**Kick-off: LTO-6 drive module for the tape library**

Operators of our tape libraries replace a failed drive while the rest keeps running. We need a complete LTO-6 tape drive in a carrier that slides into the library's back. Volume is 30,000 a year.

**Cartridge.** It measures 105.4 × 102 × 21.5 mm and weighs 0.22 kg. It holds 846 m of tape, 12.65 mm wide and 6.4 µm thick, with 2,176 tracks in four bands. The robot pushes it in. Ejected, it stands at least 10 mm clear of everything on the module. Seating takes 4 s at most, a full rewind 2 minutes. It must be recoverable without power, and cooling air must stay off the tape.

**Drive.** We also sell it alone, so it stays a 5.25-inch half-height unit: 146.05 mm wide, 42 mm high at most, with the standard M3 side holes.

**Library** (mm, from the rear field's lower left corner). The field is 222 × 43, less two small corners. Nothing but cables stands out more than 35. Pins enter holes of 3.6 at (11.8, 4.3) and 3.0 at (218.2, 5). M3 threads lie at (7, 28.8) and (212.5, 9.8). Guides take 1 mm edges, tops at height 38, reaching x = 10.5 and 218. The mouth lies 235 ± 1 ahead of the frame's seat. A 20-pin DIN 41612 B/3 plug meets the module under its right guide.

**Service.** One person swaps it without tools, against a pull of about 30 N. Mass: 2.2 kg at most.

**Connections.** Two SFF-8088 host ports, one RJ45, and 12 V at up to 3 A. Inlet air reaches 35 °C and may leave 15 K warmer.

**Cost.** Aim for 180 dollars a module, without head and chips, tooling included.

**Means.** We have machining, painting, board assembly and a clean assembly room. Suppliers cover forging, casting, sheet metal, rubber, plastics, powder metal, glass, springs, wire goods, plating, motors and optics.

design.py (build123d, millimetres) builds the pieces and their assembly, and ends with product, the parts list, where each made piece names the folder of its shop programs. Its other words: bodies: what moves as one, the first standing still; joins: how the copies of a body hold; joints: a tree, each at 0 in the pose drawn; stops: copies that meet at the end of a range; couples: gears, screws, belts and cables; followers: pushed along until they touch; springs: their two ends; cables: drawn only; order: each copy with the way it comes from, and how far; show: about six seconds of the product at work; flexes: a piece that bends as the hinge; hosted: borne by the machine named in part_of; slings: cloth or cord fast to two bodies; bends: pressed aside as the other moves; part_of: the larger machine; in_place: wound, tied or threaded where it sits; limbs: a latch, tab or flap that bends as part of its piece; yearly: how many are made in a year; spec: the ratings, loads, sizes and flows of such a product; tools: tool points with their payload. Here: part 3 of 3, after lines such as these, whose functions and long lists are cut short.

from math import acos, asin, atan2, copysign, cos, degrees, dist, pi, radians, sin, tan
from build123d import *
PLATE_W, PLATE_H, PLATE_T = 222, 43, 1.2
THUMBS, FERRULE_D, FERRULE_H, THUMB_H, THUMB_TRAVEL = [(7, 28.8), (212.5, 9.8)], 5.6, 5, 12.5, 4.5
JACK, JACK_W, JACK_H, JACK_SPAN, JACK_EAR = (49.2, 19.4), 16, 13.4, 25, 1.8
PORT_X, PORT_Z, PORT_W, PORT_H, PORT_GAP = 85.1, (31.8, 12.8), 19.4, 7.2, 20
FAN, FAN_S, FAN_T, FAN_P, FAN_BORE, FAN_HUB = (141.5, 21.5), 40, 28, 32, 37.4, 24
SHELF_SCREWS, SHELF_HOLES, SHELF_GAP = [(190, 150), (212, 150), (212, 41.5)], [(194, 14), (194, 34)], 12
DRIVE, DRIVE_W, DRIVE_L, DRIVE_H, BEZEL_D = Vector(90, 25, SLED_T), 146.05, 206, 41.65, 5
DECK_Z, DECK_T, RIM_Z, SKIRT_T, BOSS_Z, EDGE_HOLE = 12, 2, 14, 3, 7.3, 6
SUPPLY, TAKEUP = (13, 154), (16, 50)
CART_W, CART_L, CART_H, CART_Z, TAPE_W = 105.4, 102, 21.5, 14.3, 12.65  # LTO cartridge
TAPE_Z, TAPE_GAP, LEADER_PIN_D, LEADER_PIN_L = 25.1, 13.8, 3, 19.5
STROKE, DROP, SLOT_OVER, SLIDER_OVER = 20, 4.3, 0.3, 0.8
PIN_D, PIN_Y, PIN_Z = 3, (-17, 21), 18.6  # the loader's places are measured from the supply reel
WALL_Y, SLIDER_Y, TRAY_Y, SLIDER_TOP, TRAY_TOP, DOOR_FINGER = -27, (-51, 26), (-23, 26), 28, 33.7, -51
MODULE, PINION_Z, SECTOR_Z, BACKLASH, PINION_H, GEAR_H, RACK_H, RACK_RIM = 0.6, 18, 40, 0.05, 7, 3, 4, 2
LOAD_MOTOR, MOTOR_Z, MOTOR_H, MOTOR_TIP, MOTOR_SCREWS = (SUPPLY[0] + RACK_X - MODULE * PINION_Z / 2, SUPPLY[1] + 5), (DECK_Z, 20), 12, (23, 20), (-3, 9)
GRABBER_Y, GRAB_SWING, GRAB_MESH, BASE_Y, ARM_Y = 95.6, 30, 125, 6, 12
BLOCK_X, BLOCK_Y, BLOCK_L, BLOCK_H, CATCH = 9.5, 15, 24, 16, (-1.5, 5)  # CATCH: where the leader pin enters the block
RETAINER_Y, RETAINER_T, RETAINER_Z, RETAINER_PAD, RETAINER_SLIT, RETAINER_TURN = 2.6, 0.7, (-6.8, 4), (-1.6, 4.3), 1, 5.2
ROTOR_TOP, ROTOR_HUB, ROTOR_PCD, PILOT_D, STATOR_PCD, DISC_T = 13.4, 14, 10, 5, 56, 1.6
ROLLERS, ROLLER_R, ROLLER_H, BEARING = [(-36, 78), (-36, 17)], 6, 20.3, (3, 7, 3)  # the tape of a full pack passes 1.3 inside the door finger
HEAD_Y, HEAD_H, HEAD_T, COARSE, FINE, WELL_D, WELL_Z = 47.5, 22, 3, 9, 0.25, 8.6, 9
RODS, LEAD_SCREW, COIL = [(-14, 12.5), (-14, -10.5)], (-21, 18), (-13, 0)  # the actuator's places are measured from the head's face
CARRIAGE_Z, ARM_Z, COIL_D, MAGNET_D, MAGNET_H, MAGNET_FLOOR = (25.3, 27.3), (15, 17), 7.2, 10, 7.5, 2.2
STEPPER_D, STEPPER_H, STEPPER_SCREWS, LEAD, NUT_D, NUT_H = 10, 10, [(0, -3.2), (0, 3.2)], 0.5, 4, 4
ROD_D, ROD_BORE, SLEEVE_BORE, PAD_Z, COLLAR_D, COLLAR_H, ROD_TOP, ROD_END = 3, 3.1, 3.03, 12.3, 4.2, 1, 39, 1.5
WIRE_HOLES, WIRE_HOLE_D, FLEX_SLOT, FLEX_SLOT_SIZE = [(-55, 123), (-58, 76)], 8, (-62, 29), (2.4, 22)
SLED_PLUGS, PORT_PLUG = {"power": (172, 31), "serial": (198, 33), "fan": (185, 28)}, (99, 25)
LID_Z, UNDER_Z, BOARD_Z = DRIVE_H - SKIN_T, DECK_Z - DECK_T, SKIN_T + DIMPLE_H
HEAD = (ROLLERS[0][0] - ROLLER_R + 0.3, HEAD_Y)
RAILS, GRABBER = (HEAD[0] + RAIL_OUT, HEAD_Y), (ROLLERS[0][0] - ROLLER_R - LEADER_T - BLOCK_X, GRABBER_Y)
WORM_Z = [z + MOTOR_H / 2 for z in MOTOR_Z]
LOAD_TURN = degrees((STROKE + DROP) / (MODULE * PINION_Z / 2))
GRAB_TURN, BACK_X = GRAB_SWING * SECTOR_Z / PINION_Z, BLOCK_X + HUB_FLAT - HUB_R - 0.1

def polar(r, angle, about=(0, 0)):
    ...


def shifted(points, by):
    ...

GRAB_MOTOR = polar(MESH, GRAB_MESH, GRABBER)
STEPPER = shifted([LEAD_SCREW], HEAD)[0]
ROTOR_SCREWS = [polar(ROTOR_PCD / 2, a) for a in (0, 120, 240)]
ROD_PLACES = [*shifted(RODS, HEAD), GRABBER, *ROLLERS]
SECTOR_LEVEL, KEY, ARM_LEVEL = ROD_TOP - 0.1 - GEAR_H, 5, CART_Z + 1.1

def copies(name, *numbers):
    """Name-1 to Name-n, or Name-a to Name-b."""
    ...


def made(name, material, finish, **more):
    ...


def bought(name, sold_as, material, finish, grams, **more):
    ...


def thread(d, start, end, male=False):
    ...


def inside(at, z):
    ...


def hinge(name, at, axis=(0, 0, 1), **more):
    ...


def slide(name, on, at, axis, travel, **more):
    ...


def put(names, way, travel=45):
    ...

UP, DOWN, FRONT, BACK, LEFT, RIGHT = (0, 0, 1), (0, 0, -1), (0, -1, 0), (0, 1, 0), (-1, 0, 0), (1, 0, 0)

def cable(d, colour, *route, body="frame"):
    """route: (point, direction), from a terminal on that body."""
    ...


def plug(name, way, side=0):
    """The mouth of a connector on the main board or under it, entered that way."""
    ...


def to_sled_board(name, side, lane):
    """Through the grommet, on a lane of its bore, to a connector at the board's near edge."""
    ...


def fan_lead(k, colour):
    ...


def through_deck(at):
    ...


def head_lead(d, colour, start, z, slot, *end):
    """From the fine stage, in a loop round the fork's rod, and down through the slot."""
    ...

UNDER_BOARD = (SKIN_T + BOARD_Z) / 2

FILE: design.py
CABLES = [
    *[fan_lead(k, colour) for k, colour in ((-1, "black"), (0, "red"), (1, "yellow"))],
    *[cable(1.8, colour, (plug("host", BACK, 4 * k - 15)[0], FRONT), ((DRIVE.X + 40, 17 - 2 * k, 7), RIGHT), *to_sled_board("power", 1 + 5 * k, 270 + 70 * k))
      for k, colour in enumerate(("yellow", "black"))],
    cable(2.2, "grey", (plug("serial", BACK, -2)[0], FRONT), ((DRIVE.X, 8, 3.5), RIGHT), ((DRIVE.X + 50, 8, 5), RIGHT), *to_sled_board("serial", 0, 200)),
    cable(3, "black", ((PORT_X, 14, sum(PORT_Z) / 2 - 3), RIGHT), ((DRIVE.X + 10, 17, 16), RIGHT), ((DRIVE.X + 30, 17, 14), RIGHT),
          plug("host", BACK, 10)),
    cable(1.5, "black", ((PORT_PLUG[0], 14.5, PORT_PLUG[1] - 3), DOWN), ((DRIVE.X, 21, 13), LEFT), plug("serial", BACK, 3)),
    cable(3, "black", ((JACK[0] + JACK_W / 2, 17, JACK[1] - 4), RIGHT), ((DRIVE.X - 12, 17, 9), RIGHT), plug("ethernet", BACK)),
    *[cable(0.9, colour, (inside((motor[0] + 4 * s, motor[1] - 28.5), z), FRONT), *through_deck(polar(1.6, 90 - 45 * s, hole)), plug(name, BACK, 0.6 * s))
      for name, motor, z, hole in zip(("load", "grab"), (LOAD_MOTOR, GRAB_MOTOR), WORM_Z, WIRE_HOLES) for s, colour in ((-1, "black"), (1, "red"))],
    cable(1.6, "white", (inside(polar(STEPPER_D / 2, 80, STEPPER), DECK_Z + 6), BACK), *through_deck(polar(1.2, 270, WIRE_HOLES[1])), plug("lift", FRONT)),
    *[cable(2, "white", (inside(polar(STATOR_PCD / 2 - 3, 180, reel), BOARD_Z), LEFT), (inside(polar(STATOR_PCD / 2 + 3, 180, reel), UNDER_BOARD), LEFT), plug(name, LEFT))
      for name, reel in (("supply", SUPPLY), ("take-up", TAKEUP))],
    *[head_lead(1.2, "#b9772a", (-2, -3), 20 + 2 * k, -4 - 2 * k, (inside((2 * k - 48, HEAD_Y), UNDER_BOARD), BACK), plug(name, RIGHT)) for k, name in enumerate(("read", "write"))],
    *[cable(0.5, colour, (inside(polar(COIL_D / 2, 235 + 15 * k, shifted([COIL], HEAD)[0]), ARM_Z[1] + 0.4), FRONT), (inside((FLEX_SLOT[0] + k, HEAD_Y - 8), ARM_Z[1] + 0.4), FRONT),
            *through_deck((FLEX_SLOT[0], FLEX_SLOT[1] + 4 + k)), plug("coil", RIGHT), body="head") for k, colour in enumerate(("black", "red"))],
]
ZINC_SHEET, SPRING_STRIP = ("galvanised steel DX51D", "zinc steel"), ("stainless spring steel 301", "stainless steel")
FAN_UNIT = "axial fan 40 x 40 x 28, 12 V 2.4 W 11 CFM 100 Pa, with tachometer lead"
REEL_UNIT = "flat brushless reel motor 45 x 7, 12 V 8 W 5500 rpm, 0.035 N m (0.05 at its peak), with Hall sensors"
LOAD_UNIT = "micro worm gear motor N20, 12 V 1 W 16 rpm 0.2 N m, self-locking, shaft 3 x 11, with a key socket in the worm"
GEAR_UNIT = "micro worm gear motor N20, 12 V 1 W 30 rpm 0.08 N m, self-locking, with a key socket in the worm"
COIL_UNIT = "linear voice coil actuator 10 x 8, stroke 0.5, 50 ohm 1 W 0.5 N"
STEPPER_UNIT = "micro stepper motor 10 x 10 with an M3 x 0.5 lead screw, 20 steps a turn, 12 V 1 W 3 N mm"
JACK_UNIT = "shielded RJ45 panel jack with magnetics and two LEDs, on a lead that leaves at its side"
THUMB_UNIT = "captive panel screw M3 with a serrated head, spring-loaded, self-clinching"
MOTOR_THREADS = [thread(2, (0, y, 0), (0, y, 4)) for y in MOTOR_SCREWS]

product = {
    "name": "LTO-6 SAS tape library drive module",
    "yearly": 30000,

    "pieces": {
        **made("Rear plate", *ZINC_SHEET), **made("Sled", *ZINC_SHEET, set=True), **made("Port bracket", *ZINC_SHEET), **made("Fan guard", *ZINC_SHEET),
        **made("Gap cover", "stainless steel 304", "stainless steel"), **made("Lid", *ZINC_SHEET), **made("Bottom cover", *ZINC_SHEET),
        **made("Cam slider", *ZINC_SHEET), **made("Cartridge tray", *ZINC_SHEET),
        **made("Hold-down spring", *SPRING_STRIP, flexible=True), **made("Catch spring", *SPRING_STRIP, flexible=True), **made("Flexure", *SPRING_STRIP, flexible=True),
        **made("Lift spring", "stainless steel 304", "stainless steel"), **made("Preload spring", "stainless steel 304", "stainless steel"),
        **made("Head holder", "aluminium 6063-T6", "aluminium"), **made("Heat sink", "aluminium 6063-T6", "aluminium"),
        **made("Handle", "aluminium 6063-T6", "#d4d4d4 paint"), **made("Thumb cap", "PC-ABS", "#5f86c8 plastic"),
        **made("Chassis", "aluminium A380", "aluminium"), **made("Bezel", "PC-ABS V0", "black plastic"),
        **made("Chuck", "PBT-GF30", "black plastic"), **made("Take-up reel", "PC", "dark grey plastic"), **made("Reel flange", "PC", "dark grey plastic"),
        **made("Pinion", "sintered steel", "steel"), **made("Rack", "acetal (POM)", "black plastic"),
        **made("Grabber", "acetal (POM)", "black plastic"), **made("Grabber gear", "acetal (POM)", "black plastic"),
        **made("Leader block", "PA6", "white plastic"), **made("Leader tape", "PET", "#8a6a3a plastic", flexible=True),  # its eye sees the white block beside the black grabber
        **made("Block guide", "acetal (POM)", "black plastic"), **made("Head carriage", "PPS-GF40", "black plastic"), **made("Guide roller", "aluminium 6061-T6", "nickel"),
        **made("Guide rod", "case-hardening steel 16MnCr5", "steel"), **made("Guide stud", "stainless steel 304", "stainless steel"),
        **made("Datum pin", "stainless steel 304", "stainless steel"), **made("Slider stud", "stainless steel 304", "stainless steel"),
        **made("Main board", "FR4", "green plastic"), **made("Sled board", "FR4", "green plastic"), **made("Port board", "FR4", "green plastic"),
        **{name: {"bought": f"ISO7045 {size}"} for size, names in {
            "M1.6x4": ["Flexure screw"], "M2x4": ["Coil screw"], "M2x5": ["Stator screw", "Rotor screw", "Stepper screw", "Lid screw", "Guide screw", "Load motor screw"],
            "M2x6": ["Rack screw"], "M2x12": ["Grab motor screw"],
            "M2.5x6": ["Bezel screw"], "M2.5x8": ["Bottom screw"], "M3x4": ["Cover screw"], "M3x5": ["Drive screw"],
            "M3x6": ["Plate screw", "Port screw", "Sled board screw"], "M3x8": ["Handle screw"], "M3x32": ["Fan screw"]}.items() for name in names},
        "Bearing inner ring": {"bought": "BEARING 683"}, "Bearing outer ring": {"bought": "BEARING 683"},  # the shielded kind, 3 wide
        "Rod clip": {"bought": "DIN6799 2.3"}, "Lead nut": {"bought": "INSERT M3x4"},
        **bought("Shelf screw", "countersunk cross-recess screw M3 x 6, ISO 7046", "steel", "zinc steel", 0.4, threads=[thread(3, (0, 0, -1.25), (0, 0, -6), True)]),
        **bought("Flush standoff", "self-clinching standoff M3 x 4 for a 5.4 hole", "steel", "nickel", 0.5, threads=[thread(3, (0, 0, 0), (0, 0, -4))]),
        **bought("Small flush standoff", "flush-head clinch bush, M2.5 through, 4 long, for a 4.2 hole", "steel", "nickel", 0.3, threads=[thread(2.5, (0, 0, 0), (0, 0, -4))]),
        **bought("Cover nut", "self-clinching nut M3 for 0.8 stainless sheet", "stainless steel", "stainless steel", 0.3, threads=[thread(3, (0, 0, 1.5), (0, 0, -0.75))]),
        **bought("Port spacer", "brass hexagon pillar, tapped M3 through, 5.5 across flats, 20 long", "brass", "nickel", 3.3, threads=[thread(3, (0, 0, 0), (0, 0, -PORT_GAP))]),
        **bought("Shelf spacer", "brass hexagon pillar, tapped M3 through, 5.5 across flats, 12 long", "brass", "nickel", 2, threads=[thread(3, (0, 0, 0), (0, 0, -SHELF_GAP))]),
        **bought("Ferrule", THUMB_UNIT, "steel", "nickel", 1.5), **bought("Thumbscrew", THUMB_UNIT, "steel", "nickel", 1.2),
        **bought("Ethernet jack", JACK_UNIT, "PBT in a brass shield", "nickel", 6, inside="black plastic",
                 threads=[thread(3, (s * JACK_SPAN / 2, PLATE_T, JACK_EAR), (s * JACK_SPAN / 2, PLATE_T + 6, JACK_EAR)) for s in (-1, 1)]),
        **bought("Amber lamp", JACK_UNIT, "epoxy", "#b8962a plastic", 0.02), **bought("Green lamp", JACK_UNIT, "epoxy", "#3f8a5c plastic", 0.02),
        **bought("SAS receptacle", "shielded mini-SAS receptacle SFF-8088, 26 contacts, with through-hole legs and EMI fingers", "LCP in a nickel silver shell", "nickel", 5, inside="black plastic"),
        **bought("Light pipe", "press-in panel light pipe with crush ribs, for a 2.8 hole, 19 long", "PC", "clear", 0.15),
        **bought("Fan frame", FAN_UNIT, "PBT, glass-filled", "black plastic", 32), **bought("Fan rotor", FAN_UNIT, "PBT, glass-filled", "black plastic", 18),
        **bought("Grommet", "split rubber grommet for a 16 mm hole, 1 mm panel", "rubber", "black rubber", 1.4),
        **bought("Deck grommet", "split rubber grommet for an 8 mm hole, 2 mm panel", "rubber", "black rubber", 0.3),
        **bought("Lead bush", "split press-in nylon cable bush for a 4.5 mm hole", "PA6", "black plastic", 0.04),
        **bought("Fan label", "adhesive label, round 23", "polyester", "white plastic", 0.05), **bought("Type label", "adhesive label 25.4 x 15", "polyester", "white plastic", 0.05),
        **bought("Barcode label", "adhesive label 49 x 12.5", "polyester", "white plastic", 0.1), **bought("Drive label", "adhesive label 79.5 x 117", "polyester", "#c4c4c6 plastic", 1.3),
        **bought("Dust seal", "adhesive film dot 13.5", "polyester", "#d2d2d2 plastic", 0.02), **bought("Warranty seal", "adhesive label 14.6 x 12", "vinyl", "white plastic", 0.02),
        **bought("Reel motor stator", REEL_UNIT, "steel and copper", "zinc steel", 55),
        **bought("Reel motor rotor", REEL_UNIT, "steel", "steel", 35, threads=[thread(2, (*at, ROTOR_TOP), (*at, ROTOR_TOP - 4.5)) for at in ROTOR_SCREWS]),
        **bought("Chuck magnet", "bonded ferrite ring magnet 30 x 20 x 1.5", "ferrite", "dark grey plastic", 2.2),
        **bought("Tray pin", "self-clinching pilot pin 3 x 5.5, flush head", "stainless steel", "stainless steel", 0.3),
        **bought("Load motor", LOAD_UNIT, "steel", "zinc steel", 14, threads=MOTOR_THREADS), **bought("Load motor shaft", LOAD_UNIT, "steel", "steel", 1),
        **bought("Gear motor", GEAR_UNIT, "steel", "zinc steel", 14, threads=MOTOR_THREADS), **bought("Gear motor shaft", GEAR_UNIT, "steel", "steel", 1),
        **bought("Stepper motor", STEPPER_UNIT, "steel and copper", "zinc steel", 4, threads=[thread(2, (*at, 0), (*at, 4)) for at in STEPPER_SCREWS]),
        **bought("Lead screw", STEPPER_UNIT, "stainless steel", "stainless steel", 1.2, threads=[thread(3, (0, 0, 0), (0, 0, DECK_Z + STEPPER_H - ROD_TOP), True)]),
        **bought("Tape head", "thin-film LTO-6 head, 16 channels and 2 servo readers, on two 40-way flexes with module switches", "alumina-titanium carbide", "dark grey plastic", 1.5),
        **bought("Voice coil magnet", COIL_UNIT, "steel and neodymium", "nickel", 3, threads=[thread(2, (0, 0, 0), (0, 0, -MAGNET_FLOOR))]),
        **bought("Voice coil", COIL_UNIT, "copper", "copper", 0.6, threads=[thread(2, (0, 0, 0), (0, 0, 3))]),
        **bought("Controller", "tape controller chip with SAS ports, BGA-484, 1.0 V 7 W", "epoxy", "black plastic", 2.5),
        **bought("Channel chip", "16-channel read and write chip, BGA-484, 3.3 V 5 W", "epoxy", "black plastic", 2.5),
        **bought("Memory reader", "LTO cartridge memory reader module with antenna, 13.56 MHz, I2C, 3.3 V, 16 x 12 x 7", "epoxy and ferrite", "black plastic", 2),
        **bought("Eye seal", "adhesive closed-cell foam frame 10.6 x 10.6, 6 high, for a 7 x 7 sensor", "rubber foam", "black rubber", 0.05),
        **bought("Reader seal", "adhesive closed-cell foam frame 19.6 x 15.6, 6 high, for a 16 x 12 module", "rubber foam", "black rubber", 0.09),
        **bought("Cartridge", "LTO-6 data cartridge", "PC", "#5a3d7a plastic", 220, prop=True),
    },
    "bodies": {
        "frame": ["Sled-1"],
        "fan": ["Fan rotor-1"],
        "left thumbscrew": ["Thumbscrew-1", "Thumb cap-1"], "right thumbscrew": ["Thumbscrew-2", "Thumb cap-2"],
        "load": ["Load motor shaft-1", "Pinion-1"], "slider": ["Cam slider-1", "Rack-1", *copies("Rack screw", 2)],
        "tray": ["Cartridge tray-1", "Hold-down spring-1", "Catch spring-1", *copies("Tray pin", 4)], "cartridge": ["Cartridge-1"],
        "grab": ["Gear motor shaft-1", "Pinion-2"],
        "grabber": ["Grabber-1", "Grabber gear-1", "Leader block-1"],  # in use the block leaves it, and travels round the rollers to the hub
        "supply": ["Reel motor rotor-1", "Chuck-1", "Chuck magnet-1", *copies("Rotor screw", 3)],
        "take-up": ["Reel motor rotor-2", "Take-up reel-1", "Reel flange-1", *copies("Rotor screw", 4, 6)],
        "first roller": ["Guide roller-1", *copies("Bearing outer ring", 2)], "second roller": ["Guide roller-2", *copies("Bearing outer ring", 3, 4)],
        "lift": ["Lead screw-1"], "carriage": ["Head carriage-1", "Lead nut-1", "Voice coil magnet-1", "Coil screw-1", *copies("Flexure", 2), *copies("Flexure screw", 4)],
        "head": ["Head holder-1", "Tape head-1", "Voice coil-1", "Coil screw-2", *copies("Flexure screw", 5, 8)],
    },
    "joins": [
        ["Sled-1", "Rear plate-1", "stake"], ["Grommet-1", "Sled-1", "snap"], ["Hold-down spring-1", "Cartridge tray-1", "snap"],
        ["Catch spring-1", "Cartridge tray-1", "weld"], *[[f"Rod clip-{k}", f"Guide rod-{k}", "snap"] for k in range(1, 6)],
        ["Leader block-1", "Grabber gear-1", "snap"],  # a detent, which lets go at every threading
        *[[ring, f"Guide roller-{k // 2 + 1}", "glue"] for k, ring in enumerate(copies("Bearing outer ring", 4))],
        *[[seal, "Lid-1", "glue"] for seal in copies("Warranty seal", 2)], *[[grommet, "Chassis-1", "snap"] for grommet in copies("Deck grommet", 2)],
        *[join for k, chip in enumerate(("Controller-1", "Channel chip-1"), 1) for join in ([chip, "Main board-1", "solder"], [f"Heat sink-{k}", chip, "glue"])],  # with thermal epoxy
        *[[screw, f"Reel motor rotor-{k // 3 + 1}", "glue"] for k, screw in enumerate(copies("Rotor screw", 6))], ["Coil screw-2", "Voice coil-1", "glue"],  # thread lock
        ["Reel flange-1", "Take-up reel-1", "weld"],  # ultrasonic; the ridge that melts is left off
        *[[port, "Port board-1", "solder"] for port in copies("SAS receptacle", 2)], ["Memory reader-1", "Main board-1", "solder"],
        *[[seal, "Main board-1", "glue"] for seal in [*copies("Eye seal", 5), "Reader seal-1"]],
        *[[a, b, "press"] for b, some in {  # standoffs, ferrules, nut and tray pins are clinched
            "Rear plate-1": [*copies("Flush standoff", 7), *copies("Small flush standoff", 2), *copies("Ferrule", 2), "Light pipe-3", "Lead bush-1"],
            "Port bracket-1": copies("Light pipe", 2), "Gap cover-1": ["Cover nut-1"], "Ethernet jack-1": ["Amber lamp-1", "Green lamp-1"],
            "Thumbscrew-1": ["Thumb cap-1"], "Thumbscrew-2": ["Thumb cap-2"],
            "Chassis-1": [*copies("Guide rod", 5), *copies("Datum pin", 2), *copies("Slider stud", 2), "Guide stud-1"],
            "Cartridge tray-1": copies("Tray pin", 4), "Load motor shaft-1": ["Pinion-1"], "Gear motor shaft-1": ["Pinion-2"], "Grabber-1": ["Grabber gear-1"],
            "Head carriage-1": ["Lead nut-1"]}.items() for a in some],
        *[[f"{a}-1", f"{b}-1", "glue"] for a, b in (
            ("Type label", "Rear plate"), ("Barcode label", "Sled"), ("Drive label", "Lid"), ("Dust seal", "Lid"), ("Fan label", "Fan frame"), ("Chuck magnet", "Chuck"),
            ("Tape head", "Head holder"), ("Leader tape", "Leader block"), ("Leader tape", "Take-up reel"))],
    ],
    "joints": [
        hinge("fan", (FAN[0], 0, FAN[1]), BACK),
        *[{**hinge(f"{side} thumbscrew", (x, 0, z), BACK), "type": "screw", "pitch": 0.5, "range": [0, 360 * THUMB_TRAVEL / 0.5], "hosted": True} for side, (x, z) in zip(("left", "right"), THUMBS)],
        hinge("load", inside(LOAD_MOTOR, SLIDER_TOP), range=[0, LOAD_TURN], holds_by=["Load motor-1", "Load motor shaft-1"]),
        slide("slider", "frame", inside(SUPPLY, DECK_Z), BACK, STROKE + DROP),
        slide("tray", "slider", inside(SUPPLY, PIN_Z), (0, -1, 1), DROP * 2 ** 0.5),
        # Raised, the cartridge lies 0.7 lower, on the tray's floor; loaded, the datum pins hold it
        slide("cartridge", "tray", inside(SUPPLY, TAPE_Z), BACK, CART_L - 10, comes_out=True, after={"load": LOAD_TURN}, holds_by=["Hold-down spring-1", "Cartridge-1"]),
        hinge("grab", inside(GRAB_MOTOR, SECTOR_LEVEL), range=[0, GRAB_TURN], holds_by=["Gear motor-1", "Gear motor shaft-1"],
              after={"retainer": RETAINER_TURN}),  # it is the leader pin that presses the retainer aside
        hinge("grabber", inside(GRABBER, TAPE_Z), range=[-GRAB_SWING, 0]),
        hinge("supply", inside(SUPPLY, DECK_Z)), hinge("take-up", inside(TAKEUP, DECK_Z)),
        hinge("first roller", inside(ROLLERS[0], TAPE_Z)), hinge("second roller", inside(ROLLERS[1], TAPE_Z)),
        hinge("lift", inside(STEPPER, ROD_TOP), DOWN, range=[0, 360 * COARSE / LEAD]), slide("carriage", "frame", inside(ROD_PLACES[0], TAPE_Z), UP, COARSE),
        {**slide("head", "carriage", inside(HEAD, TAPE_Z), UP, FINE), "range": [-FINE, FINE], "flexes": "Flexure-1"},
    ],
    "couples": [
        {"follows": "slider", "drive": "load", "ratio": (STROKE + DROP) / LOAD_TURN, "between": ["Rack-1", "Pinion-1"]},
        {"follows": "grabber", "drive": "grab", "ratio": -PINION_Z / SECTOR_Z, "between": ["Grabber gear-1", "Pinion-2"]},
        {"follows": "carriage", "drive": "lift", "ratio": LEAD / 360, "between": ["Lead nut-1", "Lead screw-1"]},
    ],
    "followers": [{"joint": "tray", "between": ["Tray pin-1", "Chassis-1"], "toward": -1}],
    "limbs": [{"name": "retainer", "of": "Leader block-1", "at": inside((GRABBER[0] + BLOCK_X, GRABBER_Y + BLOCK_Y + RETAINER_Y), TAPE_Z + RETAINER_Z[0]), "axis": RIGHT, "range": [0, RETAINER_TURN],
               "box": [[-BLOCK_X, RETAINER_Y - RETAINER_T - 0.2, RETAINER_Z[0] + 0.2], [0.2, RETAINER_PAD[1] + 0.2, RETAINER_Z[1] + 0.2]]}],
    "springs": [{"copy": "Lift spring-1", "from": ["frame", inside(ROD_PLACES[0], PAD_Z)], "to": ["carriage", inside(ROD_PLACES[0], CARRIAGE_Z[0])]}],
    "stops": [
        {"joint": "slider", "at": 0, "between": ["Tray pin-2", "Chassis-1"]},  # the horn takes the pull; the cams end the stroke by clamping the tray on the slider's floor
        {"joint": "slider", "at": STROKE + DROP, "between": ["Cam slider-1", "Slider stud-1"]},
        *[{"joint": "grabber", "at": at, "between": ["Grabber-1", "Chassis-1"]} for at in (0, -GRAB_SWING)],
        {"joint": "carriage", "at": 0, "between": ["Head carriage-1", "Guide rod-1"]}, {"joint": "carriage", "at": COARSE, "between": ["Head carriage-1", "Rod clip-1"]},
        {"joint": "head", "at": -FINE, "between": ["Head holder-1", "Head carriage-1"]}, {"joint": "head", "at": FINE, "between": ["Voice coil-1", "Voice coil magnet-1"]},
        {"joint": "cartridge", "at": 0, "between": ["Cartridge-1", "Cartridge tray-1"]},
    ],
    "bends": [["Hold-down spring-1", "Cartridge-1"], ["Catch spring-1", "Cartridge-1"]],
    "cables": CABLES,
    "slings": [["Leader tape-1", "grabber", "take-up"]],  # the reel winds it up, and the block with it
    "order": [
        {"group": "tray", "steps": [{"put": ["Cartridge tray-1"]}, put("Catch spring-1", RIGHT, 6)]},
        {"group": "actuator", "steps": [
            {"put": ["Head carriage-1"]}, put("Lead nut-1", UP), put(["Voice coil magnet-1", "Voice coil-1"], DOWN), put("Coil screw-1", UP), put("Head holder-1", RIGHT), put("Coil screw-2", DOWN),
            *[step for k, way in ((1, DOWN), (2, UP)) for step in (put(f"Flexure-{k}", way), put(copies("Flexure screw", 8)[k - 1::2], way))], put("Tape head-1", RIGHT)]},
        {"group": "loader", "steps": [
            {"put": ["Cam slider-1"]}, put("@tray", UP), put(copies("Tray pin", 2), RIGHT, 8), put(copies("Tray pin", 3, 4), LEFT, 8),  # clinched over a forked shim
            put("Rack-1", UP), put(copies("Rack screw", 2), UP)]},
        *[{"group": f"roller {k}", "steps": [
            {"put": [f"Guide roller-{k}"]}, *[put([f"Bearing inner ring-{n}", f"Bearing outer ring-{n}"], way, 8) for n, way in ((2 * k - 1, DOWN), (2 * k, UP))]]} for k in (1, 2)],
        {"group": "reel", "steps": [{"put": ["Take-up reel-1"]}, put("Reel flange-1", UP)]},
        {"group": "cover", "steps": [{"put": ["Gap cover-1"]}, put("Cover nut-1", RIGHT, 6)]},
        {"group": "electronics", "steps": [{"put": ["Main board-1"]}, put(["Controller-1", "Channel chip-1", "Memory reader-1"], UP), put(copies("Heat sink", 2), UP),
            put([*copies("Eye seal", 5), "Reader seal-1"], UP)]},
        {"group": "ports", "steps": [
            {"put": ["Port board-1"]}, put(copies("SAS receptacle", 2) + copies("Port spacer", 4), FRONT), put(copies("Port screw", 5, 8), BACK)]},
        {"group": "plate", "steps": [
            {"put": ["Rear plate-1"]}, put(copies("Flush standoff", 7) + copies("Small flush standoff", 2), FRONT),
            *[step for k in (1, 2) for step in (put([f"Ferrule-{k}", f"Thumbscrew-{k}"], FRONT), put(f"Thumb cap-{k}", FRONT))],
            put("Handle-1", FRONT), put([*copies("Handle screw", 2), "Lead bush-1"], BACK)]},

        {"group": "sled", "steps": [
            {"put": ["Sled-1"]}, put("@plate", FRONT), put("Grommet-1", RIGHT, 6),
            put(["Ethernet jack-1", "Amber lamp-1", "Green lamp-1"], BACK), put("Port bracket-1", FRONT), put(copies("Plate screw", 3), FRONT),
            put("@ports", BACK), put(copies("Port screw", 4) + copies("Light pipe", 3), FRONT),
            put(["Fan frame-1", "Fan rotor-1"], FRONT), put("Fan label-1", FRONT), put("Fan guard-1", FRONT), put([*copies("Fan screw", 4), "Plate screw-4"], FRONT),
            put(copies("Shelf spacer", 3), DOWN), put(copies("Shelf screw", 3), UP), put("Sled board-1", DOWN), put(copies("Sled board screw", 3), DOWN)]},
        {"put": ["Chassis-1"]}, put(copies("Guide rod", 5), UP), put(copies("Deck grommet", 2), UP, 6),
        *[put([f"Reel motor stator-{k}", f"Reel motor rotor-{k}"], DOWN) for k in (1, 2)], put(copies("Stator screw", 6), DOWN),
        *[put([f"{name} motor-1", f"{name} motor shaft-1"], UP) for name in ("Load", "Gear")], put(copies("Load motor screw", 2) + copies("Grab motor screw", 2), DOWN),
        put("@loader", UP), put([*copies("Datum pin", 2), *copies("Slider stud", 2), "Guide stud-1"], UP),
        put("Block guide-1", UP), put(copies("Guide screw", 2), UP),

        put("Chuck-1", UP), put("@reel", UP), put(["Chuck magnet-1", *copies("Rotor screw", 6)], UP), put("Hold-down spring-1", UP),
        put("Grabber-1", UP), put("Grabber gear-1", UP), {"put": ["Leader block-1"], "path": [[0, -BLOCK_L - 8, 0], [0, 0, 30]]},
        put("@roller 1", UP), put("@roller 2", UP), put([*copies("Preload spring", 2), "Lift spring-1"], UP),
        put(["Stepper motor-1", "Lead screw-1"], UP), put(copies("Stepper screw", 2), DOWN), put("@actuator", UP), put(copies("Rod clip", 5), RIGHT, 6),
        put(copies("Pinion", 2), UP), {"put": ["Leader tape-1"], "in_place": "threaded"},
        put("@electronics", DOWN), put("Bottom cover-1", DOWN), put(copies("Bottom screw", 6), DOWN),
        put("Bezel-1", BACK), put(copies("Bezel screw", 2), BACK), put("Lid-1", UP), put(copies("Lid screw", 4), UP), put(["Drive label-1", "Dust seal-1", *copies("Warranty seal", 2)], UP),
        put("@sled", DOWN), put(copies("Drive screw", 2), LEFT, 10), put(copies("Drive screw", 3, 4), RIGHT, 10),
        put("@cover", UP), put("Cover screw-1", UP), put("Cover screw-2", LEFT, 10), put("Type label-1", FRONT), put("Barcode label-1", UP),
        {"put": ["Cartridge-1"], "path": [[0, 0, DROP], [0, CART_L + 10, 0]]},
    ],
    "show": [
        {"move": {"load": LOAD_TURN}, "seconds": 1.2}, {"move": {"cartridge": 60}, "seconds": 0.6}, {"move": {"cartridge": 0}, "seconds": 0.6},
        {"move": {"load": 0}, "seconds": 1.2}, {"move": {"grab": GRAB_TURN, "retainer": RETAINER_TURN}, "seconds": 0.6}, {"light": True, "seconds": 0.2},
        {"move": {"fan": 2160, "supply": 310, "take-up": 720, "first roller": 2400, "second roller": 2400, "lift": 360 * COARSE / LEAD, "head": FINE}, "seconds": 2, "steady": True},
    ],
    "part_of": "tape library",
    "spec": {
        "size": [PLATE_W, None, None], "grams": 2000, "volts": 12, "watts": 30,
        "mates": [["Ethernet jack-1", "RJ45 jack"], ["Rear plate-1", "fan 40 seat"]],
        "swap": {"pull": FRONT, "grip": "Handle-1", "release": "left thumbscrew", "tools": False, "undo": copies("Thumbscrew", 2)},
        "work": [{"drive": "load", "by": "motor", "out": "slider", "travel": STROKE + DROP, "newtons": 18, "rated": 200}],
        "air": {"in": BACK, "watts": 30, "rise": 15},
    },
}
